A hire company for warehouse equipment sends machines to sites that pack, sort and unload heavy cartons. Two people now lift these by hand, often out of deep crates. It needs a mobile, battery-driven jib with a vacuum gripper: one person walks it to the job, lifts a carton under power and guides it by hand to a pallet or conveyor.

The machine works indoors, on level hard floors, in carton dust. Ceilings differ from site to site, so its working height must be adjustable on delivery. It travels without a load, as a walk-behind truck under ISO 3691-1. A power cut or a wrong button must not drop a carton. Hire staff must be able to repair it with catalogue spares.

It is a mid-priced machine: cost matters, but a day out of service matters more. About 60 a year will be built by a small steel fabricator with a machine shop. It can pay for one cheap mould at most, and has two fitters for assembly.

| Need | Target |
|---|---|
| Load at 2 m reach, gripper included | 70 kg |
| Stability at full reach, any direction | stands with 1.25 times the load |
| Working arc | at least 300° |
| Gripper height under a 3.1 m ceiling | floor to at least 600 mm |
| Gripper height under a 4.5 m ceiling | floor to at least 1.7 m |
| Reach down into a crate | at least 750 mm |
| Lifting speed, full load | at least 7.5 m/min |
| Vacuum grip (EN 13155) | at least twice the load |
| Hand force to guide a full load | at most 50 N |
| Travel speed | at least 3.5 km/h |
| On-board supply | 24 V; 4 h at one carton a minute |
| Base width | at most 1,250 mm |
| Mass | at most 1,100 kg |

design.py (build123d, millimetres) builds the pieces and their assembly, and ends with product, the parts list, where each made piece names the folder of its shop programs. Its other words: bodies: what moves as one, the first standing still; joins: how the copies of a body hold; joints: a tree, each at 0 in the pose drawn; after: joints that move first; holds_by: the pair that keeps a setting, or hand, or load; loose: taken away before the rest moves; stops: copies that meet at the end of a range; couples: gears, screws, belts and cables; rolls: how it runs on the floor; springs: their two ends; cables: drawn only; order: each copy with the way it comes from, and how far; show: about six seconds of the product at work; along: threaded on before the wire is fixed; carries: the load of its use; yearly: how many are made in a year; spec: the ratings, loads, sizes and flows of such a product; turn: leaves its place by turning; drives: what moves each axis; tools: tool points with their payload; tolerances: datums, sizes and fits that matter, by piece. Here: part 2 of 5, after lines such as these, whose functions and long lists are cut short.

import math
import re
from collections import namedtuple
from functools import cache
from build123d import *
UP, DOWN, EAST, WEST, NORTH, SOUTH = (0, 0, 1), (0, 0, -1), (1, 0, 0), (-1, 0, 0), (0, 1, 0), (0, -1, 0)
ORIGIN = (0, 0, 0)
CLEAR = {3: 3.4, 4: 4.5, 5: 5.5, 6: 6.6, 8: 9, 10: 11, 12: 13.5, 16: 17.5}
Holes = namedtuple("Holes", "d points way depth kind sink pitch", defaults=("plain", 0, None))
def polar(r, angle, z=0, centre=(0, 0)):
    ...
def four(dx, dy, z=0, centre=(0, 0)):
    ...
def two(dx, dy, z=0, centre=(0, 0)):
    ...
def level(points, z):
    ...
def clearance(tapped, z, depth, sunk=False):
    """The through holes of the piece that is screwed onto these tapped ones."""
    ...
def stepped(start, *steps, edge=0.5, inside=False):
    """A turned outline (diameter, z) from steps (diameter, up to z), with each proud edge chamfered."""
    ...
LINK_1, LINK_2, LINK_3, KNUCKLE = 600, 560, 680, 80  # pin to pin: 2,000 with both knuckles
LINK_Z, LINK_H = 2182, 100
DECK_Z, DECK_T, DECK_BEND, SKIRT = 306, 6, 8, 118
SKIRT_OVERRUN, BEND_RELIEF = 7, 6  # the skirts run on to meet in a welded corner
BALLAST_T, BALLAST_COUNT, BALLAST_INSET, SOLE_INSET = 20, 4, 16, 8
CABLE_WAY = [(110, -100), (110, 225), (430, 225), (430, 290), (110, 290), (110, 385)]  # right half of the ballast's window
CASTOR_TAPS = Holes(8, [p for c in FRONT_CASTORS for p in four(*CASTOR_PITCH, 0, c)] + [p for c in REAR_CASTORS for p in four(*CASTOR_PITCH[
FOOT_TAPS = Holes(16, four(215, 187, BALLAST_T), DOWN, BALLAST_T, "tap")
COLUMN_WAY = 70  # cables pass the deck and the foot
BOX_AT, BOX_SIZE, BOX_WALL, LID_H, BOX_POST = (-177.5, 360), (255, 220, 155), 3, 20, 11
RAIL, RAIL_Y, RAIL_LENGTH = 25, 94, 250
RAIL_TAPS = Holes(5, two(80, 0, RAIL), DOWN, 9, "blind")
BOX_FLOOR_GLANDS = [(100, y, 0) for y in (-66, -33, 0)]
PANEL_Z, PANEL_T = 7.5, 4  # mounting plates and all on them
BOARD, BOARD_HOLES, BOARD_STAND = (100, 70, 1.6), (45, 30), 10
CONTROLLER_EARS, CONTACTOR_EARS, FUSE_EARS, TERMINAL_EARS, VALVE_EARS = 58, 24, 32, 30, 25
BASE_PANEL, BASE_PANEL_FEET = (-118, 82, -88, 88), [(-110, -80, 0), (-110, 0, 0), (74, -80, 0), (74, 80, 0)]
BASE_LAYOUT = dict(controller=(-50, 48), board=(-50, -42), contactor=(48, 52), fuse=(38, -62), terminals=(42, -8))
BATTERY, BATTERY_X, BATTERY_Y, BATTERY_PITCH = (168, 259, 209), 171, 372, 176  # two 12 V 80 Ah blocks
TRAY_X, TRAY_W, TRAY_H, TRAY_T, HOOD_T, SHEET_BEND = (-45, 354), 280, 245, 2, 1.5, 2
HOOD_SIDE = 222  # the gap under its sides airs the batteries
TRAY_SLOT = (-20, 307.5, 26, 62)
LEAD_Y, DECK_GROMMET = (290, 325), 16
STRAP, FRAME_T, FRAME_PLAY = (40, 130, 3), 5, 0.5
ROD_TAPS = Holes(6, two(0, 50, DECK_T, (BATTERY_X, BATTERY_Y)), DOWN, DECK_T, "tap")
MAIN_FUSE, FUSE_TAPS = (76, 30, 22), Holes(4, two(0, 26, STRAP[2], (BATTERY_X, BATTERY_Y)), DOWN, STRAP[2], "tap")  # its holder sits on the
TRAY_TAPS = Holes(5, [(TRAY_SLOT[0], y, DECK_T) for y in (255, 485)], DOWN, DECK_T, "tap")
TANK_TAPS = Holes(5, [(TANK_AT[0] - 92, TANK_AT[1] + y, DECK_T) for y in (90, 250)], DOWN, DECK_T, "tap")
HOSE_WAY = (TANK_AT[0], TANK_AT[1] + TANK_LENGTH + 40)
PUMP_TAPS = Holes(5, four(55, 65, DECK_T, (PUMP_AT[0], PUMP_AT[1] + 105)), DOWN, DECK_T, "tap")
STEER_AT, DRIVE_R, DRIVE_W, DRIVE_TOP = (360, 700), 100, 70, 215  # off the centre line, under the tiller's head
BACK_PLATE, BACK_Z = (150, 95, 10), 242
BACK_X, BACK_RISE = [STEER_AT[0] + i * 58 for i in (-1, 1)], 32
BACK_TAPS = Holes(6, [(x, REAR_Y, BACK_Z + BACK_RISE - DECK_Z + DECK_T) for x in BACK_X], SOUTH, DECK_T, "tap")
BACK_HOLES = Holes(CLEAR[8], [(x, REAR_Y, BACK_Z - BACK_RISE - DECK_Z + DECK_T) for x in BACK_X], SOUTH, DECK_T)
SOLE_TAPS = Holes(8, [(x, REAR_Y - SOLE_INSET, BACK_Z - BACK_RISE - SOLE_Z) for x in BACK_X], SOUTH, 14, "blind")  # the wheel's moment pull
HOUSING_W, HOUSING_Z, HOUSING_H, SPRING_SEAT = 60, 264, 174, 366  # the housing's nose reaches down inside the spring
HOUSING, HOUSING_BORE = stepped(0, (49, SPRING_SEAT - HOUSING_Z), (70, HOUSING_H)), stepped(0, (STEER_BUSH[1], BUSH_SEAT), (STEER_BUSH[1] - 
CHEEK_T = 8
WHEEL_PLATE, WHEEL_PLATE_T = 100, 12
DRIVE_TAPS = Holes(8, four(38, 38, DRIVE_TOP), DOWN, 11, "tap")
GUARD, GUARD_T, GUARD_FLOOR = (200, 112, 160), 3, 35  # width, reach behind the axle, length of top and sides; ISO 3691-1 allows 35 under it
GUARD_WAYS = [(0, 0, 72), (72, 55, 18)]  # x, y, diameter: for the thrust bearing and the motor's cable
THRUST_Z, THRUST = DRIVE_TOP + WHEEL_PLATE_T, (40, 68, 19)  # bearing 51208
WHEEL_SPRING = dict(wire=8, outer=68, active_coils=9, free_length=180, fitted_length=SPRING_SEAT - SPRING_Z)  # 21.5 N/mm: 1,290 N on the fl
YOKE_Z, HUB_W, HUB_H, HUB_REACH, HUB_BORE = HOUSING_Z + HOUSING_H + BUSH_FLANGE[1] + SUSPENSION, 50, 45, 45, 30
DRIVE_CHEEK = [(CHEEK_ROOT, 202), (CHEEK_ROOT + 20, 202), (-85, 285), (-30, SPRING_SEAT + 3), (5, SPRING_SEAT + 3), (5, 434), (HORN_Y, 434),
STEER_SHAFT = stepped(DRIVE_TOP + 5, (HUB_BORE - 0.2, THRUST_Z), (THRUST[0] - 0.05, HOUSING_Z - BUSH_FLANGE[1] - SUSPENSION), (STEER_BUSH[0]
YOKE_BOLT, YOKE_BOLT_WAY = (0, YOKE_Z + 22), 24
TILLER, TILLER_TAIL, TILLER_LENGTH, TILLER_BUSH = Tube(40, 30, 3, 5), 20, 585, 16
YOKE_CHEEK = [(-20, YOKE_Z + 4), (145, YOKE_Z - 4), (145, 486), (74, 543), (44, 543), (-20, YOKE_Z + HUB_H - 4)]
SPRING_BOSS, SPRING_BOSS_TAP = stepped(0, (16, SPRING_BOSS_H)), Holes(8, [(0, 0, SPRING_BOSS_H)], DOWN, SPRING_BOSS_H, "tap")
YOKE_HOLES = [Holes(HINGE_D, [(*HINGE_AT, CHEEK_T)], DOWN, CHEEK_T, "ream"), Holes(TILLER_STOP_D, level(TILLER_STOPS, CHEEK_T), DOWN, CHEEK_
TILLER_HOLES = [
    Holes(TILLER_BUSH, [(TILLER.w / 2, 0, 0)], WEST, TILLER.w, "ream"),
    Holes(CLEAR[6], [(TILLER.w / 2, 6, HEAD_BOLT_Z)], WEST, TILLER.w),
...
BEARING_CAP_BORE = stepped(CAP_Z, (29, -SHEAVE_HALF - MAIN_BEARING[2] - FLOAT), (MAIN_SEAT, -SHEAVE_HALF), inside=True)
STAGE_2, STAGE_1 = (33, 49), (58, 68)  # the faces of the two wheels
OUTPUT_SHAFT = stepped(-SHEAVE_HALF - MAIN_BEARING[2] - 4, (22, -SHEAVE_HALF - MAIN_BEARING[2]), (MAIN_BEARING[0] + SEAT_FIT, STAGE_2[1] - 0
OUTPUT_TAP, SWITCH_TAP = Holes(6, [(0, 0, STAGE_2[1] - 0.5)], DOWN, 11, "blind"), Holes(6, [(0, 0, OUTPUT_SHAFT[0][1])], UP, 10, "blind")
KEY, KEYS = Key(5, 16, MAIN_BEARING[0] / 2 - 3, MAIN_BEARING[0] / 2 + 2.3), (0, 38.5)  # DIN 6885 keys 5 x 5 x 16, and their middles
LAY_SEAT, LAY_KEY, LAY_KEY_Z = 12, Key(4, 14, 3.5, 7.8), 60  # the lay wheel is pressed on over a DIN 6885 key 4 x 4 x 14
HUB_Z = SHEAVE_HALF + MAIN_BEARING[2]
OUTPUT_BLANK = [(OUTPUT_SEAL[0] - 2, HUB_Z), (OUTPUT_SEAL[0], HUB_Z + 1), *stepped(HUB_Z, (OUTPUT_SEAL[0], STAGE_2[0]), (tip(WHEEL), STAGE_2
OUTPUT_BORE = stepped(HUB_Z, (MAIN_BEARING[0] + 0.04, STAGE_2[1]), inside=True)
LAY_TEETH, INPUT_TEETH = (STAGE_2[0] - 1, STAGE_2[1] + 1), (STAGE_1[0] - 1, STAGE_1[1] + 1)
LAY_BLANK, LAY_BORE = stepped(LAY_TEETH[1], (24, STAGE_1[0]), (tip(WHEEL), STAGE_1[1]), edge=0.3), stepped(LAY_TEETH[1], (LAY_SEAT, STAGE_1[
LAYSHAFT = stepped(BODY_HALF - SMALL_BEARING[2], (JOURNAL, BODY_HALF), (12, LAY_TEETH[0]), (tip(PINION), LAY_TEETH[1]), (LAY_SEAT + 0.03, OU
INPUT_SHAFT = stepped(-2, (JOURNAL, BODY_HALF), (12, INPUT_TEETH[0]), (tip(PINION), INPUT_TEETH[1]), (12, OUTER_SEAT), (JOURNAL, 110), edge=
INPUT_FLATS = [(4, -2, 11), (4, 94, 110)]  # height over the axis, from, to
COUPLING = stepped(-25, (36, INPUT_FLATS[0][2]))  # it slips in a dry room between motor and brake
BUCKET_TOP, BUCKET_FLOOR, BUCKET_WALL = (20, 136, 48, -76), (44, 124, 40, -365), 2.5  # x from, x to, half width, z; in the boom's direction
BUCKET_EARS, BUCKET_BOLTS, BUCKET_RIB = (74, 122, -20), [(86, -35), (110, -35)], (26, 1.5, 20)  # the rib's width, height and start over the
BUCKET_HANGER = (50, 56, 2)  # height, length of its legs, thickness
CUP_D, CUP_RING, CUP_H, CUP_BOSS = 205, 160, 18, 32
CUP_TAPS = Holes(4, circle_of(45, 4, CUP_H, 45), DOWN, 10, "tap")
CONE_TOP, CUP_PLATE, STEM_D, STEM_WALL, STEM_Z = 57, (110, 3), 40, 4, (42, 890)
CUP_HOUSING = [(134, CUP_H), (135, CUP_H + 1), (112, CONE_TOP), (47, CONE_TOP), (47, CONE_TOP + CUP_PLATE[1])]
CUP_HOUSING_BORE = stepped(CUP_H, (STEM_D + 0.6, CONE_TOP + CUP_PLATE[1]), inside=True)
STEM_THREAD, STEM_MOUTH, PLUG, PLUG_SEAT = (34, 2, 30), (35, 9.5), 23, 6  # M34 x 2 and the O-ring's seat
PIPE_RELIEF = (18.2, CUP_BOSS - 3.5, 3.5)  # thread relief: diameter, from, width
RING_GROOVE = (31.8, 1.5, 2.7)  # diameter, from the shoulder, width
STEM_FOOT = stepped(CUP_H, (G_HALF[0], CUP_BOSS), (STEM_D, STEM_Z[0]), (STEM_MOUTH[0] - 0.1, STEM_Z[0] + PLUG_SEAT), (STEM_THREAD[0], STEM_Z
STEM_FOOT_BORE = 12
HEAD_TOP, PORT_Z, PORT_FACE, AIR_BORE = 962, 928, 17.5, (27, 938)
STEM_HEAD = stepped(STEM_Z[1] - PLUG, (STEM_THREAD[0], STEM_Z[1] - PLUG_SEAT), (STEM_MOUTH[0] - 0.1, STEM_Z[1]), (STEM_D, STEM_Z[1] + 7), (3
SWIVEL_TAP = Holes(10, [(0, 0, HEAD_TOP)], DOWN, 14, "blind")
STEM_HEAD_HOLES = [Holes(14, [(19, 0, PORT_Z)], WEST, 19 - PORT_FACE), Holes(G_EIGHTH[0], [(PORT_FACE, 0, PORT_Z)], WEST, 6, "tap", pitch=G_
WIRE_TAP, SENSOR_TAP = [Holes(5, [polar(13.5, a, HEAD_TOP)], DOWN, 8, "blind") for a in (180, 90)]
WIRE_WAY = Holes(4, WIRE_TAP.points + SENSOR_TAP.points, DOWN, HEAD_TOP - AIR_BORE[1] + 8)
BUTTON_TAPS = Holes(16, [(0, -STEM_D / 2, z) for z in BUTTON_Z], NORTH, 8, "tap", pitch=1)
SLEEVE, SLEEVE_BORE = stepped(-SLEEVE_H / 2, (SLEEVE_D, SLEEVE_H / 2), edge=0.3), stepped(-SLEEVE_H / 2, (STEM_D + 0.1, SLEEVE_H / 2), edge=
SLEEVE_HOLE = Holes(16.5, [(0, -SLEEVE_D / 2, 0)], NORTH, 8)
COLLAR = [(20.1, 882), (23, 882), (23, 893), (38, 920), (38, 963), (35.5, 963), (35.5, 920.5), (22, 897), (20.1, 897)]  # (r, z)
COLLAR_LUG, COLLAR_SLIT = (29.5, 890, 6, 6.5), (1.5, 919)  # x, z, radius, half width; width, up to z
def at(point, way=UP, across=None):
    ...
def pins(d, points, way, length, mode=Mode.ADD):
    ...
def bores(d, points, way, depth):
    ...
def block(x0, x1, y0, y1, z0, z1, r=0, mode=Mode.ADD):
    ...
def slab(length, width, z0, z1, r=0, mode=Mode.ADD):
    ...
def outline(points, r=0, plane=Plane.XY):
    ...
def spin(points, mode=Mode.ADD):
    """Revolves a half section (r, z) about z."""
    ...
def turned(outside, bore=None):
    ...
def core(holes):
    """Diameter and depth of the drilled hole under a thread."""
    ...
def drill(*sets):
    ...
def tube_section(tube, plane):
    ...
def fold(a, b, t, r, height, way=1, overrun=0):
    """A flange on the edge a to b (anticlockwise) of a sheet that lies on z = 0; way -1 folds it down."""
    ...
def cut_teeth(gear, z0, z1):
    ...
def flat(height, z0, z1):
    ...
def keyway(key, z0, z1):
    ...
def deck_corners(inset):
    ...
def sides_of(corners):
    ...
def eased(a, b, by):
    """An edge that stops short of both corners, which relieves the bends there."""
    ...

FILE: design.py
def slot(x, y, length, width, t):
    block(x - length / 2, x + length / 2, y - width / 2, y + width / 2, 0, t, min(length, width) / 3, Mode.SUBTRACT)


DECK_TAPS = [ROD_TAPS, TRAY_TAPS, TANK_TAPS, PUMP_TAPS, BACK_TAPS]
DECK_WAYS = Holes(DECK_GROMMET, [(*p, DECK_T) for p in (HOSE_WAY, *[(TRAY_SLOT[0], y) for y in LEAD_Y])], DOWN, DECK_T)
DECK_TOP = deck_corners(DECK_T + DECK_BEND)
SKIRTS = [(*eased(*sides_of(DECK_TOP)[k], by), SKIRT_OVERRUN + by) for k, by in ((1, 2), (3, 2), (0, 2), (2, 16))]  # sides, front, rear; the punch needs room at the rear's sharp corners


def make_deck():
    with BuildPart() as deck:
        extrude(outline(DECK_TOP), DECK_T)
        for a, b, overrun in SKIRTS:
            fold(a, b, DECK_T, DECK_BEND, SKIRT, -1, overrun)
        drill(clearance(FOOT_TAPS, DECK_T, DECK_T), *DECK_TAPS, BACK_HOLES, DECK_WAYS)
        bores(COLUMN_WAY, [ORIGIN], UP, DECK_T)
        slot(BOX_AT[0] + BOX_FLOOR_GLANDS[1][0], BOX_AT[1] + BOX_FLOOR_GLANDS[1][1], 36, 106, DECK_T)
    return deck.part


def ballast(inset):
    extrude(outline(deck_corners(inset), 10), BALLAST_T)
    extrude(outline(CABLE_WAY + [(-x, y) for x, y in CABLE_WAY[::-1]], 20), BALLAST_T, mode=Mode.SUBTRACT)


def make_ballast_plate():
    with BuildPart() as plate:
        ballast(BALLAST_INSET)
        bores(20, level(FOOT_TAPS.points, 0), UP, BALLAST_T)
    return plate.part


def make_sole_plate():
    with BuildPart() as plate:
        ballast(SOLE_INSET)
        drill(FOOT_TAPS, CASTOR_TAPS, SOLE_TAPS)
    return plate.part


def make_box_rail():
    with BuildPart() as rail:
        slab(RAIL_LENGTH, RAIL, 0, RAIL)
        drill(RAIL_TAPS)
    return rail.part


def channel_corners(x0, x1, width):
    return [(x0, BATTERY_Y - width / 2), (x1, BATTERY_Y - width / 2), (x1, BATTERY_Y + width / 2), (x0, BATTERY_Y + width / 2)]


TRAY_FLOOR = channel_corners(TRAY_X[0] + TRAY_T + SHEET_BEND, TRAY_X[1] - TRAY_T - SHEET_BEND, TRAY_W - 2 * SHEET_BEND)
HOOD_ROOF = channel_corners(*TRAY_X, TRAY_W - 2 * SHEET_BEND)


def make_battery_tray():
    with BuildPart() as tray:
        extrude(outline(TRAY_FLOOR), TRAY_T)
        for a, b in sides_of(TRAY_FLOOR)[1::2]:
            fold(a, b, TRAY_T, SHEET_BEND, TRAY_H)
        drill(clearance(ROD_TAPS, TRAY_T, TRAY_T), clearance(TRAY_TAPS, TRAY_T, TRAY_T))
        slot(*TRAY_SLOT, TRAY_T)
    return tray.part


def make_battery_hood():
    with BuildPart() as hood:
        extrude(outline(HOOD_ROOF), HOOD_T)
        for a, b in sides_of(HOOD_ROOF)[::2]:
            fold(a, b, HOOD_T, SHEET_BEND, HOOD_SIDE, -1)
        drill(clearance(ROD_TAPS, HOOD_T, HOOD_T))
    return hood.part


def make_battery_frame():
    (x0, y0), _, (x1, y1), _ = TRAY_FLOOR
    with BuildPart() as frame:
        block(x0 + 1, x1 - 1, y0, y1, 0, FRAME_T, 2)
        with Locations(*two(BATTERY_PITCH / 2, 0, 0, (BATTERY_X, BATTERY_Y))):
            Box(BATTERY[0] + 2 * FRAME_PLAY, BATTERY[1] + 2 * FRAME_PLAY, 2 * FRAME_T, mode=Mode.SUBTRACT)
        slot(BATTERY_X, BATTERY_Y, 30, STRAP[1], FRAME_T)  # the rods pass here
        drill(clearance(TRAY_TAPS, FRAME_T, FRAME_T))
        slot(*TRAY_SLOT, FRAME_T)
    return frame.part


def make_battery_strap():
    with BuildPart() as strap:
        extrude(outline(channel_corners(BATTERY_X - STRAP[0] / 2, BATTERY_X + STRAP[0] / 2, STRAP[1]), 5), STRAP[2])
        drill(clearance(ROD_TAPS, STRAP[2], STRAP[2]), FUSE_TAPS)
    return strap.part


def panel_taps(layout):
    ears = dict(controller=CONTROLLER_EARS, contactor=CONTACTOR_EARS, fuse=FUSE_EARS, terminals=TERMINAL_EARS, valve=VALVE_EARS)
    return {name: Holes(4, two(ears[name], 0, PANEL_T, place), DOWN, PANEL_T, "tap") for name, place in layout.items() if name in ears}


def standoff_holes(layout):
    return Holes(4.2, [p for name in ("board", "grip") if name in layout for p in four(*BOARD_HOLES, PANEL_T, layout[name])], DOWN, PANEL_T)


def panel(edges, feet, layout):
    block(*edges, 0, PANEL_T, 4)
    drill(Holes(CLEAR[4], feet, UP, PANEL_T), standoff_holes(layout), *panel_taps(layout).values())


def make_base_panel():
    with BuildPart() as plate:
        panel(BASE_PANEL, BASE_PANEL_FEET, BASE_LAYOUT)
    return plate.part


def make_hoist_panel():
    with BuildPart() as plate:
        panel(UPPER_PANEL, UPPER_PANEL_FEET, UPPER_LAYOUT)
    return plate.part


def bare_board():
    slab(*BOARD[:2], 0, BOARD[2])
    bores(3.2, four(*BOARD_HOLES), UP, BOARD[2])


def make_relay_board():
    with BuildPart() as board:
        bare_board()
    return board.part


def make_grip_board():
    with BuildPart() as board:
        bare_board()
    return board.part


# ---------------------------------------------------------------- drive bracket, steering and tiller
BACK_PLATE_HOLES = [Holes(d, [(x - STEER_AT[0], y, BACK_PLATE[2]) for x in BACK_X], DOWN, BACK_PLATE[2]) for d, y in ((CLEAR[BACK_TAPS.d], -BACK_RISE), (BACK_HOLES.d, BACK_RISE))]  # +y is down


def make_drive_back_plate():
    with BuildPart() as plate:
        slab(*BACK_PLATE[:2], 0, BACK_PLATE[2], 8)
        drill(*BACK_PLATE_HOLES)
    return plate.part


def make_drive_cheek():
    with BuildPart() as cheek:
        extrude(outline(DRIVE_CHEEK, 3), CHEEK_T)
    return cheek.part


def make_steering_housing():
    with BuildPart() as housing:
        turned(HOUSING, HOUSING_BORE)
        slab(HOUSING_W, 2 * HOUSING_W, 0, HOUSING_H, mode=Mode.INTERSECT)  # flats for the cheeks
    return housing.part


SHAFT_CROSS_HOLE = Holes(10.2, [(HUB_BORE / 2, *YOKE_BOLT)], WEST, HUB_BORE)


def make_steering_shaft():
    with BuildPart() as shaft:
        turned(STEER_SHAFT)
        drill(SHAFT_CROSS_HOLE)
    return shaft.part


WHEEL_PLATE_HOLES = clearance(DRIVE_TAPS, WHEEL_PLATE_T, WHEEL_PLATE_T)


def make_wheel_plate():
    with BuildPart() as plate:
        slab(WHEEL_PLATE, WHEEL_PLATE, 0, WHEEL_PLATE_T, 10)
        bores(HUB_BORE, [ORIGIN], UP, WHEEL_PLATE_T)
        drill(WHEEL_PLATE_HOLES)
    return plate.part


GUARD_BENDS = GUARD_T + GUARD_T  # the inside radius is one thickness
GUARD_BACK = [(i * (GUARD[0] / 2 - GUARD_BENDS), y) for i, y in ((-1, GUARD_FLOOR - THRUST_Z - GUARD_T), (1, GUARD_FLOOR - THRUST_Z - GUARD_T), (1, -GUARD_BENDS), (-1, -GUARD_BENDS))]
GUARD_EDGES = [eased(*sides_of(GUARD_BACK)[k], 3) for k in (2, 1, 3)]  # top, sides
GUARD_HOLES = [(x, GUARD[1] - y, d) for x, y, d in GUARD_WAYS + [(x, y, CLEAR[DRIVE_TAPS.d]) for x, y, _ in DRIVE_TAPS.points]]  # in the top: across, from the back, diameter


def make_wheel_guard():
    """Its back wall lies on z = 0; top and sides are folded toward the wheel."""
    with BuildPart() as guard:
        extrude(outline(GUARD_BACK), GUARD_T)
        for a, b in GUARD_EDGES:
            fold(a, b, GUARD_T, GUARD_T, GUARD[2])
        for x, z, d in GUARD_HOLES:
            bores(d, [(x, 0, z)], SOUTH, GUARD_T)
    return guard.part


def make_wheel_spring():
    with BuildPart() as spring:
        pins(WHEEL_SPRING["outer"], [ORIGIN], UP, WHEEL_SPRING["fitted_length"])
        bores(WHEEL_SPRING["outer"] - 2 * WHEEL_SPRING["wire"], [ORIGIN], UP, WHEEL_SPRING["fitted_length"])
    return spring.part


HUB_HOLE = Holes(10.2, [(HUB_W / 2, 0, YOKE_BOLT[1] - YOKE_Z)], WEST, HUB_W)


def make_yoke_hub():
    with BuildPart() as hub:
        block(-HUB_W / 2, HUB_W / 2, -HUB_W / 2, HUB_REACH, 0, HUB_H)
        spin([(0, 0), *[(d / 2, z) for d, z in stepped(0, (HUB_BORE, HUB_H), inside=True)], (0, HUB_H)], Mode.SUBTRACT)
        drill(HUB_HOLE)
    return hub.part


def make_yoke_cheek():
    with BuildPart() as cheek:
        extrude(outline(YOKE_CHEEK, 8), CHEEK_T)
        bores(YOKE_BOLT_WAY, [(*YOKE_BOLT, 0)], UP, CHEEK_T)
        drill(*YOKE_HOLES)
    return cheek.part


def make_tiller():
    with BuildPart() as tiller:
        extrude(tube_section(TILLER, Plane.XY.offset(-TILLER_TAIL)), TILLER_LENGTH)
        drill(*TILLER_HOLES)
    return tiller.part


def make_spring_boss():
    with BuildPart() as boss:
        turned(SPRING_BOSS)
        drill(SPRING_BOSS_TAP)
    return boss.part


def groove(d, z, width):
    spin([(d / 2, z), (d, z), (d, z + width), (d / 2, z + width)], Mode.SUBTRACT)


def make_tiller_pin():
    with BuildPart() as pin:
        turned(HINGE_PIN)
        groove(*HINGE_GROOVE)
    return pin.part


# ---------------------------------------------------------------- column
def make_column_foot():
    x, y = FOOT_HALF
    with BuildPart() as foot:
        with BuildSketch():
            with BuildLine():
                for i in (-1, 1):
                    Line((-i * x, -i * y), (i * x, -i * y))
                    ThreePointArc((i * x, -i * y), (i * FOOT_BULGE, 0), (i * x, i * y))
            make_face()
        extrude(amount=FOOT_T)
        fillet(foot.edges().filter_by(Axis.Z), 12)
        bores(COLUMN_WAY, [ORIGIN], UP, FOOT_T)
        drill(clearance(FOOT_TAPS, FOOT_T, FOOT_T))
    return foot.part


def make_gusset():
    with BuildPart() as gusset:
        extrude(outline([(12, 0), (GUSSET[0], 0), (GUSSET[0], 10), (10, GUSSET[1]), (0, GUSSET[1]), (0, 12)]), GUSSET_T)
        bores(GUSSET_EYE[2], [(*GUSSET_EYE[:2], 0)], UP, GUSSET_T)
    return gusset.part


def make_outer_column():
    with BuildPart() as column:
        extrude(tube_section(COLUMN, Plane.XY.offset(COLUMN_Z)), COLUMN_TOP - COLUMN_Z)
        drill(*COLUMN_HOLES)
    return column.part


def make_inner_column():
    with BuildPart() as column:
        extrude(tube_section(MAST, Plane.XY.offset(COLUMN_Z)), FLANGE_Z - COLUMN_Z)
        drill(*MAST_HOLES)
    return column.part


def make_top_pad():
    with BuildPart() as pad:
        slab(*PAD[:2], 0, PAD[2])
        drill(PAD_SEATS)
    return pad.part


def make_foot_pad():
    with BuildPart() as pad:
        slab(*PAD[:2], 0, PAD[2])
        drill(PAD_HOLES)
    return pad.part


def make_column_flange():
    with BuildPart() as flange:
        with BuildSketch() as plan:
            RectangleRounded(FLANGE_W, FLANGE_W, FLANGE_R)
            with Locations((0, -NOSE[1] / 2)):
                RectangleRounded(NOSE[0], NOSE[1], 12)
            fillet([v for v in plan.vertices() if abs(abs(v.X) - NOSE[0] / 2) + abs(v.Y + FLANGE_W / 2) < 0.01], 10)
        extrude(amount=FLANGE_T)
        pins(RING_PILOT[0], [(0, 0, FLANGE_T)], UP, RING_PILOT[1])
        bores(HEAD_WAY, [ORIGIN], UP, FLANGE_T + RING_PILOT[1])
        drill(RING_TAPS, FLANGE_CLAMPS, *NOSE_HOLES)
    return flange.part


def make_holder_arm():
    with BuildPart() as arm:
        extrude(tube_section(HOLDER, Plane.YZ), HOLDER_LENGTH)
        drill(HOLDER_HOLE)
    return arm.part


def make_holder_clip():
    tang, (run, drop) = HOLDER.w / 2 - HOLDER.wall - 0.3, CLIP_BEVEL
    flank = lambda x: (HOLDER.w + (CLIP_W - HOLDER.w) * (x - CLIP_ROOT) / (CLIP_SEAT - 15 - CLIP_ROOT)) / 2
    mirrored = lambda half, r=0: outline(half + [(x, -y) for x, y in half[::-1]], r)
    plan = mirrored([(HOLDER_LENGTH, HOLDER.w / 2), (CLIP_ROOT, HOLDER.w / 2), (CLIP_SEAT - 15, CLIP_W / 2), (CLIP_TIP, CLIP_W / 2)], 1.5)
    mouth = mirrored([(CLIP_SEAT, CLIP_THROAT / 2), (CLIP_SEAT + 12, CLIP_THROAT / 2), (CLIP_TIP, 22)])  # the stem snaps through
    window = mirrored([(x, flank(x) - CLIP_ARM) for x in (CLIP_ROOT + 3, CLIP_SEAT - STEM_D / 2 - 3)], 1.5)
    bevels = [outline([(CLIP_TIP - run, i * CLIP_H / 2), (CLIP_TIP, i * CLIP_H / 2), (CLIP_TIP, i * (CLIP_H / 2 - drop))], plane=Plane.XZ) for i in (-1, 1)]
    with BuildPart() as clip:
        with BuildSketch(Plane.XY.offset(-CLIP_H / 2)):
            add(plan)
            with Locations((CLIP_SEAT, 0)):
                Circle(STEM_D / 2 + 0.3, mode=Mode.SUBTRACT)
            add(mouth, mode=Mode.SUBTRACT)
            add(window, mode=Mode.SUBTRACT)
            with Locations((CLIP_SEAT - STEM_D / 2, 0)):
                Rectangle(10, 3, mode=Mode.SUBTRACT)
        extrude(amount=CLIP_H)
        for bevel in bevels:
            extrude(bevel, CLIP_W, both=True, mode=Mode.SUBTRACT)
        block(HOLDER_LENGTH - 32, HOLDER_LENGTH + 1, -tang, tang, -CLIP_H / 2, CLIP_H / 2)
        drill(HOLDER_HOLE, CLIP_SCREWS, GATE_SEATS)
    return clip.part


def make_holder_gate():
    """It turns on one stud, and its notch drops over the other; y is up."""
    notch = GATE_STUD + 1
    with BuildPart() as gate:
        with BuildSketch():
            with Locations((-GATE_SPAN / 2 - 2, 0)):
                RectangleRounded(GATE_SPAN + GATE_H + 4, GATE_H, 4)
            Circle(GATE_STUD / 2 + 0.2, mode=Mode.SUBTRACT)
            with Locations((-GATE_SPAN, GATE_STUD / 2 - GATE_H)):
                SlotOverall(2 * GATE_H, notch, rotation=90, mode=Mode.SUBTRACT)
        extrude(amount=GATE_T)
    return gate.part


def make_lock_plate():
    with BuildPart() as plate:
        slab(*LOCK_PLATE[:2], 0, LOCK_PLATE[2], 3)
        drill(LEVER_TAP, LEVER_STOP_TAPS)
    return plate.part


def make_lock_crank():
    with BuildPart() as crank:
        turned(CRANK, CRANK_BORE)
        drill(*CRANK_HOLES)
    return crank.part


def make_crank_washer():
    with BuildPart() as washer:
        pins(CRANK_FELT[0], [ORIGIN], UP, CRANK_FELT[2])
        bores(CRANK_FELT[1], [ORIGIN], UP, CRANK_FELT[2])
    return washer.part


def make_lock_link():
    with BuildPart() as link:
        with BuildSketch():
            Circle(7)
            Rectangle(10, LOCK_LINK, align=(Align.CENTER, Align.MIN))
            Circle(3.25, mode=Mode.SUBTRACT)
            with Locations((0, LOCK_LINK)):
                Circle(12)
                Circle(6, mode=Mode.SUBTRACT)
        extrude(amount=LOCK_LINK_T)
    return link.part


# ---------------------------------------------------------------- slewing head
def make_index_disc():
    with BuildPart() as disc:
        with BuildSketch():
            Circle(DISC_D / 2)
            Circle(DISC_BORE / 2, mode=Mode.SUBTRACT)
            with PolarLocations(INDEX_R, INDEX_COUNT):
                SlotOverall(*INDEX_SLOT, mode=Mode.SUBTRACT)
        extrude(amount=DISC_T)
        bores(CLEAR[8], RING_BOLTS, UP, DISC_T)
        bores(STOP_D + 0.3, [(-STOP_R, 0, 0)], UP, DISC_T)
    return disc.part


def make_slew_stop():
    with BuildPart() as stop:
        turned(SLEW_STOP)
        drill(SLEW_STOP_TAP)
    return stop.part


def make_head_plate():
    with BuildPart() as plate:
        turned(HEAD_PLATE, HEAD_BORE)
        drill(*HEAD_HOLES)
    return plate.part


def make_cover_floor():
    with BuildPart() as floor:
        pins(FLOOR_D, [ORIGIN], UP, FLOOR_T)
        slab(LINK_FOOT[0] + 1, LINK_FOOT[1] + 1, 0, FLOOR_T, 20, Mode.SUBTRACT)
        bores(CLEAR[4], COVER_PILOTS.points, UP, FLOOR_T)
        bores(CLEAR[SLEW_STOP_TAP.d], [(-STOP_R, 0, 0)], UP, FLOOR_T)
        drill(clearance(FLOOR_TAPS, FLOOR_T, FLOOR_T))
    return floor.part

def cover_form(wall=0):
    """The head cover's barrel with its hood round the first link, inset by wall."""
    width, reach, height, edge = COVER_HOOD
    with BuildSketch(Plane.XZ) as section:
        with BuildLine():
            ThreePointArc(*COVER_SIDE)
            Polyline(COVER_SIDE[2], (0, COVER_TOP), (0, 0), COVER_SIDE[0])
        make_face()
        for corner, r in zip(COVER_SIDE[::2], COVER_EDGE):
            fillet(section.vertices().sort_by_distance((*corner, 0))[0], r)
    with BuildPart() as barrel:
        revolve(section.sketch, Axis.Z)
        if wall:
            offset(amount=-wall)
    with BuildPart() as hood:
        block(150, reach - wall, wall - width / 2, width / 2 - wall, wall + 1, height - wall)
        fillet(hood.edges(), edge - wall)
    return barrel.part + hood.part


def cover_opening():
    with BuildSketch() as opening:
        Circle(COVER_OPENING)
        Rectangle(COVER_HOOD[1] + 30, COVER_NOTCH[0], align=(Align.MIN, Align.CENTER))
    return opening.sketch


def make_head_cover():
    outside, room = cover_form(), cover_form(COVER_WALL)
    with BuildPart() as cover:
        add(outside)
        add(room, mode=Mode.SUBTRACT)
        extrude(cover_opening(), COVER_NOTCH[1], mode=Mode.SUBTRACT)
        drill(COVER_PILOTS._replace(depth=COVER_WALL + 2))
    return cover.part


def make_link_foot():
    with BuildPart() as foot:
        slab(*LINK_FOOT[:2], 0, LINK_FOOT[2], 20)
        bores(HEAD_WAY + 4, [ORIGIN], UP, LINK_FOOT[2])
        drill(clearance(LINK_TAPS, LINK_FOOT[2], LINK_FOOT[2]))
    return foot.part


# ---------------------------------------------------------------- links and pivots
FIRST_SPAN = (-TUBE_1_TAIL, LINK_1 - LINK_END - END_PLATE_T)
SECOND_SPAN = (LINK_END + CAP_T, LINK_2 - LINK_END - CAP_T)
THIRD_SPAN = (LINK_END + CAP_T, SOCKET_X - SOCKET_W / 2)
FIRST_WINDOWS = [(0, HEAD_WAY + 4), (CABLE_EXIT, CABLE_EXIT_D)]
SECOND_HOLES = [*BUFFER_SEATS, PLATE_TAPS, CLAMP_SEATS, VENT]


def link_tube(tube, x0, x1):
    extrude(tube_section(tube, Plane((x0, 0, LINK_H / 2), NORTH, EAST)), x1 - x0)


def make_first_link():
    with BuildPart() as link:
        link_tube(TUBE_1, *FIRST_SPAN)
        for x, d in FIRST_WINDOWS:
            bores(d, [(x, 0, 0)], UP, TUBE_1.wall)
        drill(*ROD_SEATS)
    return link.part


def make_second_link():
    with BuildPart() as link:
        link_tube(TUBE_2, *SECOND_SPAN)
        drill(*SECOND_HOLES)
    return link.part


def make_third_link():
    with BuildPart() as link:
        link_tube(TUBE_2, *THIRD_SPAN)
        drill(VENT)
    return link.part


def make_end_plate():
    with BuildPart() as plate:
        slab(TUBE_1.w, LINK_H + 2 * FORK_T, 0, END_PLATE_T, 10)
    return plate.part


def make_tail_cap():
    with BuildPart() as cap:
        slab(TUBE_1.w, LINK_H, 0, TAIL_CAP_T, TUBE_1.r)
    return cap.part


def make_end_cap():
    with BuildPart() as cap:
        slab(TUBE_2.w, LINK_H, 0, CAP_T, TUBE_2.r)
    return cap.part


def make_stop_pad():
    with BuildPart() as pad:
        slab(*STOP_PAD, 0, STOP_PAD_T, 4)
    return pad.part


def make_wide_stop_pad():
    with BuildPart() as pad:
        slab(*WIDE_PAD, 0, STOP_PAD_T, 4)
    return pad.part


def fork(length, lower):
    """A fork plate round its pin; the bore takes the pin's head above, its shank and cap below."""
    pins(2 * LOBE_R, [ORIGIN], UP, FORK_T)
    block(0, length, -LOBE_R, LOBE_R, 0, FORK_T)
    bore = [(CAP_SEAT, 0), (CAP_SEAT, PIVOT_CAP_T), (PIVOT_D, PIVOT_CAP_T), (PIVOT_D, FORK_T)] if lower else [(PIVOT_HEAD, 0), (PIVOT_HEAD, FORK_T - 0.5), (PIVOT_HEAD + 1, FORK_T)]
    spin([(0, 0), *[(d / 2, z) for d, z in bore], (0, FORK_T)], Mode.SUBTRACT)


def make_upper_fork():
    with BuildPart() as plate:
        fork(FORK_LENGTH, lower=False)
    return plate.part


def make_lower_fork():
    with BuildPart() as plate:
        fork(FORK_LENGTH, lower=True)
    return plate.part


def make_short_upper_fork():
    with BuildPart() as plate:
        fork(LINK_END, lower=False)
    return plate.part


def make_short_lower_fork():
    with BuildPart() as plate:
        fork(LINK_END, lower=True)
    return plate.part


LOBES = [ORIGIN, (KNUCKLE, 0, 0)]


def knuckle_plan():
    with BuildSketch() as plan:
        with Locations(*LOBES):
            Circle(LOBE_R)
        Rectangle(KNUCKLE, 2 * WAIST, align=(Align.MIN, Align.CENTER))
        fillet([v for v in plan.vertices() if abs(abs(v.Y) - WAIST) < 0.01], WAIST_R)
    return plan.sketch


def make_knuckle():
    plan, height = knuckle_plan(), LINK_H - 2 * KNUCKLE_GAP
    with BuildPart() as knuckle:
        extrude(plan, height)
        bores(KNUCKLE_BORE, LOBES, UP, height)
        for z, way in ((0, UP), (height, DOWN)):
            drill(Holes(CUP_SEAT, level(LOBES, z), way, SEAT_DEPTH, sink=CUP_SEAT + 1))
    return knuckle.part


def make_pivot_pin():
    with BuildPart() as pin:
        turned(PIVOT_PIN)
        drill(PIVOT_TAP)
    return pin.part


def make_pivot_spacer():
    with BuildPart() as spacer:
        turned(PIVOT_SPACER, SPACER_BORE)
    return spacer.part


def make_pivot_cap():
    with BuildPart() as cap:
        turned(PIVOT_CAP, PIVOT_CAP_BORE)
    return cap.part


def make_friction_washer():
    with BuildPart() as washer:
        pins(FELT[0], [ORIGIN], UP, FELT[2])
        bores(FELT[1], [ORIGIN], UP, FELT[2])
    return washer.part


def make_buffer_sleeve():
    with BuildPart() as sleeve:
        turned(BUFFER_SLEEVE)
        drill(SLEEVE_WAY)
    return sleeve.part


def make_buffer_boss():
    with BuildPart() as boss:
        turned(BUFFER_BOSS)
        drill(*BUFFER_BOSS_TAPS)
    return boss.part


def make_buffer_rod():
    with BuildPart() as rod:
        turned(BUFFER_ROD)
        drill(*BUFFER_ROD_TAPS)
    return rod.part


def make_tool_socket():
    with BuildPart() as socket:
        slab(SOCKET_W, SOCKET_W, 0, LINK_H, TUBE_2.r)
        drill(Holes(SOCKET_BORE, [(0, 0, LINK_H)], DOWN, LINK_H, sink=SOCKET_BORE + 2 * SPIGOT_BLEND))
        drill(*SOCKET_HOLES)
    return socket.part


# ---------------------------------------------------------------- boom
SPIGOT_HOLE = SOCKET_HOLES[0]._replace(points=[(0, -SOCKET_BORE / 2, CHANGER_Z)], depth=SOCKET_BORE)
POST_SPAN, BEAM_SPAN = (LINK_H + POST_FOOT[1] - BEAM_Z, 0), (0, BEAM_END - SOCKET_X)  # from the mitre's middle


def post_foot_plan():
    with BuildSketch(Plane.XY.offset(LINK_H)) as plan:
        RectangleRounded(POST_FOOT[0], POST_FOOT[0], 10)
    return plan.sketch


def make_spigot():
    foot = post_foot_plan()
    with BuildPart() as spigot:
        turned(SPIGOT)
        extrude(foot, POST_FOOT[1])
        fillet([e for e in spigot.edges().filter_by(GeomType.CIRCLE) if e.is_closed and abs(e.arc_center.Z - LINK_H) < 0.01], SPIGOT_BLEND)
        drill(SPIGOT_HOLE)
    return spigot.part


def make_boom_post():
    with BuildPart() as post:
        extrude(tube_section(POST, Plane.XY.offset(POST_SPAN[0])), POST.w - POST_SPAN[0])
        split(bisect_by=Plane(ORIGIN, z_dir=(-1, 0, -1)))
    return post.part


def make_boom_beam():
    with BuildPart() as beam:
        extrude(tube_section(POST, Plane.YZ.offset(-POST.w)), POST.w + BEAM_SPAN[1])
        split(bisect_by=Plane(ORIGIN, z_dir=(1, 0, 1)))
    return beam.part


def make_boom_web():
    (x0, z0), (x1, _), (_, z1), _ = WEB
    eye = (LINK_3 + CHAIN_R + TORQUE_AT[0], HOIST_Z - TORQUE_AT[1])
    with BuildPart() as web:
        with BuildSketch() as plan:
            add(outline(WEB, 10))
            with Locations(eye):
                Circle(TORQUE_ARM / 2)
                Rectangle(eye[0] - x1, TORQUE_ARM, align=(Align.MAX, Align.CENTER))
                SlotOverall(*TORQUE_SLOT, rotation=90, mode=Mode.SUBTRACT)
            fillet(plan.vertices().sort_by_distance((x1, eye[1], 0))[:2], WEB_T)
        extrude(amount=WEB_T)
        block(x0 + 75, x1 - 45, z0 + 45, z1 - 85, 0, WEB_T, 25, Mode.SUBTRACT)
        drill(WEB_TAPS)
    return web.part


def make_hoist_cheek():
    with BuildPart() as cheek:
        extrude(outline(HOIST_CHEEK, 8), HANGER_T)
        bores(LUG_HOLE.d, [ORIGIN], UP, HANGER_T)
        drill(KEEPER_TAP)
    return cheek.part


# ---------------------------------------------------------------- hoist
LUG_HOLE = Holes(16.5, [(-CHAIN_R, -LUG_Z, BODY_HALF)], DOWN, 2 * BODY_HALF)
BODY_DOWELS = Holes(5, level(DOWELS, BODY_HALF), DOWN, 9, "ream")
BODY_CLAMPS = Holes(CLEAR[6], level([(-105, 52), (38, -70)], BODY_HALF), DOWN, 2 * BODY_HALF)  # for the fixture's screws
ANVIL_WAY = Holes(core(ANVIL_TAP)[0], ANVIL_TAP.points, UP, 2 * BODY_HALF - SMALL_BEARING[2])
# Round seats: (centre, diameter, depth from that side's face).
MOTOR_SIDE = [
    ((0, 0), CHAMBER, BODY_HALF + WEAR_T / 2), ((0, 0), SHEAVE_ROOM, BODY_HALF + SHEAVE_HALF), ((0, 0), MAIN_SEAT, BODY_HALF + HUB_Z), ((0, 0), 29, 2 * BODY_HALF),
    (MOTOR_AT, MOTOR_PILOT, 3), (MOTOR_AT, COUPLING_ROOM, BODY_HALF + COUPLING[-1][1] + 1.5), (TORQUE_AT, *TORQUE_RELIEF)]
INNER_SEAL, OUTER_DEPTH = SMALL_BEARING[2] + SEAL_PLAY + INPUT_SEAL[2], OUTER_SEAT - CASE_Z + SMALL_BEARING[2] + FLOAT
OUTER_SEAL = OUTER_DEPTH + SEAL_PLAY + INPUT_SEAL[2]
GEAR_SIDE = [(LAY_AT, SMALL_SEAT, SMALL_BEARING[2]), (LAY_AT, 21, 9.5), (MOTOR_AT, SMALL_SEAT, SMALL_BEARING[2]), (MOTOR_AT, INPUT_SEAL[1], INNER_SEAL), (MOTOR_AT, 18, 18), ((0, 0), *OUTPUT_SEAL[1:])]
CASE_SEATS = [(LAY_AT, SMALL_SEAT, OUTER_DEPTH), (LAY_AT, 21, OUTER_DEPTH + 1.5), (MOTOR_AT, SMALL_SEAT, OUTER_DEPTH), (MOTOR_AT, INPUT_SEAL[1], OUTER_SEAL), (MOTOR_AT, 18, CASE_H)]
CASE_HOLES = [clearance(CASE_TAPS, CASE_H, CASE_H), Holes(10, level(CASE_TAPS.points, CASE_H), DOWN, 6), BRAKE_TAPS, BRAKE_COVER_TAPS, FILL_TAP]
CASE_DOWEL = Holes(5, level(DOWELS[:1], 0), UP, 9, "ream")


def body_plan():
    with BuildSketch() as plan:
        add(outline(CASE_OUTLINE, CASE_R))
        with Locations((-CHAIN_R, -LUG_TOP + 30)):
            RectangleRounded(LUG_W, 60, 6)
        fillet([v for v in plan.vertices() if abs(v.Y - CASE_OUTLINE[1][1]) < 0.5 and abs(v.X + CHAIN_R + LUG_W / 2) < 0.01], 11)
        fillet([v for v in plan.vertices() if abs(v.Y - CASE_OUTLINE[1][1]) < 0.5 and abs(v.X + CHAIN_R - LUG_W / 2) < 0.01], 11)
    return plan.sketch


def gear_room():
    with BuildSketch() as room:
        with Locations((0, 0), LAY_AT):
            Circle(GEAR_ROOM)
        with Locations(MOTOR_AT):
            Circle(PINION_ROOM / 2)
    return room.sketch


def make_hoist_body():
    plan = body_plan()
    with BuildPart() as body:
        extrude(plan, BODY_HALF, both=True)
        for seats, z, way in ((MOTOR_SIDE, -BODY_HALF, UP), (GEAR_SIDE, BODY_HALF, DOWN)):
            for centre, d, depth in seats:
                bores(d, [(*centre, z)], way, depth)
        drill(LUG_HOLE, BODY_CLAMPS, BODY_DOWELS, CASE_TAPS, MOTOR_TAPS, CAP_TAPS, HANGER_TAPS, COUPLER_TAP, CHAIN_WAY, SLACK_WAY, RACE_TAPS, STRIPPER_TAPS, GUIDE_TAPS, ANVIL_TAP, ANVIL_WAY, TORQUE_TAP)
        with Locations(at(SLACK_WAY.points[0], SLACK_WAY.way) * Pos(0, 0, SLACK_WAY.depth)):
            Cone(SLACK_WAY.d / 2, 0, 0.3 * SLACK_WAY.d, align=(Align.CENTER, Align.CENTER, Align.MIN), mode=Mode.SUBTRACT)  # the drill's point
    return body.part


def dowel_slot():
    with BuildSketch() as slot:
        with Locations(DOWELS[1]):
            SlotOverall(*DOWEL_SLOT, rotation=DOWEL_ANGLE)
    return slot.sketch


def make_gear_case():
    room, slot = gear_room(), dowel_slot()
    with BuildPart() as case:
        extrude(outline(CASE_OUTLINE, CASE_R), CASE_H)
        extrude(room, CASE_DEPTH, mode=Mode.SUBTRACT)
        for centre, d, depth in CASE_SEATS:
            bores(d, [(*centre, 0)], UP, depth)
        drill(CASE_DOWEL, *CASE_HOLES)
        extrude(slot, CASE_DOWEL.depth, mode=Mode.SUBTRACT)
    return case.part


def make_case_gasket():
    room = gear_room()
    with BuildPart() as gasket:
        extrude(outline(CASE_OUTLINE, CASE_R), GASKET_SHEET)
        extrude(room, GASKET_SHEET, mode=Mode.SUBTRACT)
        bores(CLEAR[5], level(CASE_TAPS.points + DOWELS, 0), UP, GASKET_SHEET)
    return gasket.part


def make_chain_guide():
    x0, x1, half, t = GUIDE
    with BuildPart() as guide:
        block(x0, x1, -half, half, 0, t, 4)
        with BuildSketch() as crosses:
            with Locations((-CHAIN_R, 0), (slack_x(66 + t / 2), 0)):
                for angle in (0, 90):
                    SlotOverall(*GUIDE_CROSS, rotation=angle)
        extrude(crosses.sketch, t, mode=Mode.SUBTRACT)
        bores(CLEAR[5], [(x, z, 0) for x, _, z in GUIDE_TAPS.points], UP, t)
    return guide.part


RACE_HOLES, STRIPPER_HOLES = clearance(RACE_TAPS, WEAR_T, WEAR_T), clearance(STRIPPER_TAPS, WEAR_T, WEAR_T)


def make_chain_race():
    """It lies against the chamber's wall and keeps the links in their pockets."""
    mouth = outline([(0, 0), *[polar(CHAMBER, a)[:2] for a in (RACE_MIDDLE + RACE_HALF, RACE_MIDDLE + 180, RACE_MIDDLE - RACE_HALF)]])
    with BuildPart() as race:
        with BuildSketch() as plan:
            Circle(WEAR_R)
            Circle(RACE_R, mode=Mode.SUBTRACT)
            add(mouth, mode=Mode.SUBTRACT)
            fillet([v for v in plan.vertices() if abs(math.hypot(v.X, v.Y) - RACE_R) < 0.01], 4)
        extrude(amount=WEAR_T)
        drill(RACE_HOLES)
    return race.part


def make_chain_stripper():
    """Its two horns run 0.5 over the groove's root and peel the standing links off."""
    flanks = outline(STRIPPER_FLANK + [(-x, y) for x, y in STRIPPER_FLANK[::-1]])
    with BuildPart() as stripper:
        with BuildSketch() as plan:
            Circle(WEAR_R)
            Circle(SHEAVE_ROOT / 2 + 0.5, mode=Mode.SUBTRACT)
            add(flanks, mode=Mode.INTERSECT)
            fillet(plan.vertices().sort_by(Axis.Y)[:2], 0.5)
        extrude(amount=WEAR_T)
        drill(STRIPPER_HOLES)
    return stripper.part


CAP_HOLES = clearance(CAP_TAPS, CAP_Z, -BODY_HALF - CAP_Z)._replace(way=UP)


def make_bearing_cap():
    with BuildPart() as cap:
        turned(BEARING_CAP, BEARING_CAP_BORE)
        drill(CAP_HOLES, LIMIT_TAPS)
    return cap.part


def key_form(key, z, x):
    with BuildSketch(Plane((x, 0, z), UP, EAST)) as form:
        SlotOverall(key.length, key.w)
    return form.sketch


def make_output_shaft():
    with BuildPart() as shaft:
        turned(OUTPUT_SHAFT)
        for z in KEYS:
            extrude(key_form(KEY, z, KEY.floor), KEY.w, mode=Mode.SUBTRACT)
        drill(OUTPUT_TAP, SWITCH_TAP)
    return shaft.part


def make_output_wheel():
    with BuildPart() as wheel:
        turned(OUTPUT_BLANK, OUTPUT_BORE)
        cut_teeth(WHEEL, *STAGE_2)
        keyway(KEY, HUB_Z, STAGE_2[1])
    return wheel.part


def make_lay_wheel():
    with BuildPart() as wheel:
        turned(LAY_BLANK, LAY_BORE)
        cut_teeth(WHEEL, *STAGE_1)
        keyway(LAY_KEY, LAY_TEETH[1], STAGE_1[1])
    return wheel.part


def make_layshaft():
    with BuildPart() as shaft:
        turned(LAYSHAFT)
        cut_teeth(PINION, *LAY_TEETH)
        extrude(key_form(LAY_KEY, LAY_KEY_Z, LAY_KEY.floor), LAY_KEY.w, mode=Mode.SUBTRACT)
    return shaft.part


def make_input_pinion():
    with BuildPart() as shaft:
        turned(INPUT_SHAFT)
        cut_teeth(PINION, *INPUT_TEETH)
        for sizes in INPUT_FLATS:
            flat(*sizes)
    return shaft.part


def make_brake_cover():
    d, height, wall = BRAKE_COVER
    with BuildPart() as cover:
        pins(d, [ORIGIN], UP, height)
        fillet(cover.edges().sort_by(Axis.Z)[-1], 6)
        pins(16, BRAKE_EARS, UP, 4)
        bores(d - 2 * wall, [ORIGIN], UP, height - wall - 1.5)
        bores(CLEAR[4], BRAKE_EARS, UP, 4)
        bores(9, [(-d / 2, 0, 30)], EAST, 6)
    return cover.part


def bucket_section(x0, x1, half, z, wall=0):
    with BuildSketch(Plane.XY.offset(z)) as section:
        with Locations(((x0 + x1) / 2, 0)):
            RectangleRounded(x1 - x0 - 2 * wall, 2 * (half - wall), 12 - wall)
    return section.sketch


def make_chain_container():
    (half, top), (rib, proud, start) = BUCKET_TOP[2:], BUCKET_RIB
    front = lambda z: BUCKET_FLOOR[1] + (BUCKET_TOP[1] - BUCKET_FLOOR[1]) * (z - BUCKET_FLOOR[3]) / (top - BUCKET_FLOOR[3])
    low = BUCKET_FLOOR[3] + start
    rib_side = outline([(front(low) - 1, low), (front(low + 5) + proud, low + 5), (front(top) + proud, top), (front(top) - 1, top)], plane=Plane.XZ)
    with BuildPart() as bucket:
        loft([bucket_section(*BUCKET_FLOOR), bucket_section(*BUCKET_TOP)])
        fillet(bucket.edges().group_by(Axis.Z)[0], 6)
        extrude(rib_side, rib / 2, both=True)
        loft([bucket_section(*BUCKET_FLOOR[:3], BUCKET_FLOOR[3] + 2 * BUCKET_WALL, BUCKET_WALL), bucket_section(*BUCKET_TOP, BUCKET_WALL)], mode=Mode.SUBTRACT)
        for y in (-half, half - 4):
            block(*BUCKET_EARS[:2], y, y + 4, top - 6, BUCKET_EARS[2])
        bores(CLEAR[5], [(x, -half, z) for x, z in BUCKET_BOLTS], NORTH, 2 * half)
    return bucket.part


HANGER_WEB = [(-BUCKET_HANGER[0] / 2, -BUCKET_TOP[2] + SHEET_BEND), (BUCKET_HANGER[0] / 2, -BUCKET_TOP[2] + SHEET_BEND), (BUCKET_HANGER[0] / 2, BUCKET_TOP[2] - SHEET_BEND), (-BUCKET_HANGER[0] / 2, BUCKET_TOP[2] - SHEET_BEND)]
HANGER_EYES = [x - HANGER_TAPS.points[0][0] for x, _ in BUCKET_BOLTS]


def make_container_hanger():
    _, leg, t = BUCKET_HANGER
    with BuildPart() as hanger:
        extrude(outline(HANGER_WEB), t)
        for a, b in sides_of(HANGER_WEB)[::2]:
            fold(a, b, t, SHEET_BEND, leg)
        bores(CLEAR[6], [(0, p[2], 0) for p in HANGER_TAPS.points], UP, t)
        bores(CLEAR[5], [(0, -BUCKET_TOP[2] - t, z) for z in HANGER_EYES], NORTH, 2 * (BUCKET_TOP[2] + t))
    return hanger.part


# ---------------------------------------------------------------- tool
def stem_bore():
    (z0, z1), (d, _, depth), (mouth, seat) = STEM_Z, STEM_THREAD, STEM_MOUTH
    return stepped(z0, (mouth, z0 + seat), (d, z0 + depth), (STEM_D - 2 * STEM_WALL, z1 - depth), (d, z1 - seat), (mouth, z1), inside=True)


def make_stem():
    with BuildPart() as stem:
        turned([(STEM_D, z) for z in STEM_Z], stem_bore())
        drill(BUTTON_TAPS)
    return stem.part


FOOT_GROOVE = (RING_GROOVE[0], STEM_Z[0] + RING_GROOVE[1], RING_GROOVE[2])
HEAD_GROOVE = (RING_GROOVE[0], STEM_Z[1] - sum(RING_GROOVE[1:]), RING_GROOVE[2])


def make_stem_foot():
    with BuildPart() as foot:
        turned(STEM_FOOT, [(STEM_FOOT_BORE, z) for z in (CUP_H, STEM_Z[0] + PLUG)])
        groove(*FOOT_GROOVE)
        groove(*PIPE_RELIEF)
    return foot.part


def make_stem_head():
    with BuildPart() as head:
        turned(STEM_HEAD)
        bores(AIR_BORE[0], [(0, 0, STEM_HEAD[0][1])], UP, AIR_BORE[1] - STEM_HEAD[0][1])
        groove(*HEAD_GROOVE)
        drill(SWIVEL_TAP, WIRE_TAP, SENSOR_TAP, WIRE_WAY, *STEM_HEAD_HOLES)
    return head.part


def make_button_sleeve():
    with BuildPart() as sleeve:
        turned(SLEEVE, SLEEVE_BORE)
        drill(SLEEVE_HOLE)
    return sleeve.part


def make_hose_collar():
    x, z, r, half = COLLAR_LUG
    with BuildPart() as collar:
        spin(COLLAR)
        for i in (-1, 1):
            pins(2 * r, [(i * x, -half, z)], NORTH, 2 * half)
            extrude(outline([(i * 21.5, z - 7), (i * x, z - r), (i * (x + r), z + 1), (i * 31, z + 18), (i * 21.5, z + 4)], plane=Plane.XZ), half, both=True)
            bores(9, [(j * x, i * half, z) for j in (-1, 1)], (0, i, 0), 30)
        bores(CLEAR[4], [(i * x, -half, z) for i in (-1, 1)], NORTH, 2 * half)
        slab(4 * x, COLLAR_SLIT[0], COLLAR[0][1], COLLAR_SLIT[1], mode=Mode.SUBTRACT)
    return collar.part


HOUSING_HOLES = clearance(CUP_TAPS, CONE_TOP, CONE_TOP - CUP_H)
CUP_PLATE_HOLES = clearance(CUP_TAPS, CUP_PLATE[1], CUP_PLATE[1], sunk=True)


def make_cup_housing():
    with BuildPart() as housing:
        turned(CUP_HOUSING, CUP_HOUSING_BORE)
        drill(HOUSING_HOLES)
    return housing.part


def make_cup_plate():
    with BuildPart() as plate:
        pins(CUP_PLATE[0], [ORIGIN], UP, CUP_PLATE[1])
        bores(CUP_HOUSING[-1][0] + 0.4, [ORIGIN], UP, CUP_PLATE[1])
        drill(CUP_PLATE_HOLES)
    return plate.part

# ---------------------------------------------------------------- standard parts
STANDARD = {
    "Castor screw": "ISO4762 M8x20", "Castor axle": "ISO4017 M12x85", "Axle nut": "ISO10511 M12",
    "Foot bolt": "ISO4017 M16x130", "Foot washer": "ISO7089 M16",
    "Box screw": "ISO7380 M5x10", "Panel screw": "ISO7380 M4x8", "Lid screw": "ISO4762 M4x20", "Module screw": "ISO7380 M4x8", "Isolator screw": "ISO7380 M4x25", "Isolator nut": "ISO10511 M4",
    "Standoff": "STANDOFF M3x10", "Board screw": "ISO7380 M3x6",
    "Tray screw": "ISO7380 M5x12", "Battery rod": "ROD M6x259", "Strap nut": "ISO10511 M6", "Hood rest": "ISO4032 M6", "Hood nut": "DIN1587 M6", "Pole screw": "ISO4017 M6x10", "Fuse screw": "ISO7380 M4x8",
    "Tank screw": "ISO4762 M5x10", "Pump screw": "ISO4762 M5x12", "Charger screw": "ISO7380 M5x8",
    "Bracket screw": "ISO4762 M6x16", "Bracket bolt": "ISO4762 M8x30", "Drive screw": "ISO4762 M8x25", "Tiller washer": "ISO7089 M12",
    "Yoke bolt": "ISO4762 M10x65", "Yoke nut": "ISO10511 M10", "Tiller clip": "DIN6799 9", "Handle bolt": "ISO4762 M6x60", "Handle nut": "ISO10511 M6",
    "Pad screw": "ISO10642 M4x10", "Top pad screw": "ISO10642 M4x8", "Clamp screw": "ISO4017 M12x20", "Clamp nut": "ISO4035 M12",
    "Holder bolt": "ISO4762 M5x45", "Holder nut": "ISO10511 M5", "Jaw screw": "ISO7380 M4x30", "Jaw nut": "ISO10511 M4", "Gate insert": "INSERT M4x4", "Lever stop": "ISO4762 M8x8",
    "Ring screw": "ISO4762 M8x40", "Head bolt": "ISO10642 M8x65", "Head washer": "ISO7089 M8", "Head nut": "ISO4032 M8", "Stop screw": "ISO7380 M6x12",
    "Link screw": "ISO4762 M12x35", "Floor screw": "ISO7380 M5x10", "Insert": "INSERT M4x4", "Cover screw": "ISO7380 M4x8", "Pivot screw": "ISO10642 M10x30", "Plate screw": "ISO7380 M4x6", "Cable clamp screw": "ISO4762 M5x25",
    "Buffer stud": f"ROD M8x{BUFFER_STUD}", "Changer bolt": "ISO4017 M12x65", "Keeper screw": "ISO7380 M5x8", "Hoist nut": "ISO10511 M16", "Case screw": "ISO4762 M5x70", "Case dowel": "ISO2338 5x16", "Fill plug": "ISO4026 M10x10", "Anvil plug": "ISO4026 M10x10",
    "Motor screw": "ISO4762 M5x16", "Cap screw": "ISO4762 M4x12", "Limit screw": "ISO7380 M4x10", "Brake screw": "ISO4762 M4x35", "Brake cover screw": "ISO7380 M4x10", "Wheel screw": "ISO4762 M6x12",
    "Hanger screw": "ISO7380 M6x12", "Container bolt": "ISO7380 M5x16", "Container nut": "ISO10511 M5", "Race screw": "ISO4762 M4x12", "Stripper screw": "ISO4762 M4x12", "Guide screw": "ISO7380 M5x12",
    "Cup screw": "ISO10642 M4x50", "Collar screw": "ISO7380 M4x20", "Collar nut": "ISO10511 M4", "Stem seal": "ORING 31x2",
}
ACROSS_FLATS = {4: 7, 5: 8, 6: 10, 8: 13, 10: 16, 12: 18, 16: 24}
HEX_KEY = {3: 2.5, 4: 3, 5: 4, 6: 5, 8: 6, 10: 8, 12: 10}
CAP_HEAD = {4: 7, 5: 8.5, 6: 10, 8: 13, 10: 16, 12: 18}
WASHER = {8: (8.4, 16, 1.6), 12: (13, 24, 2.5), 16: (17, 30, 3)}
NUT_H = {4: 3.2, 5: 4.7, 6: 5.2, 8: 6.8, 10: 8.4, 12: 10.8, 16: 14.8}


def hexagon(flats, z0, z1, mode=Mode.ADD):
    with BuildSketch(Plane.XY.offset(z0)) as plan:
        RegularPolygon(flats / 2, 6, major_radius=False)
    extrude(plan.sketch, z1 - z0, mode=mode)
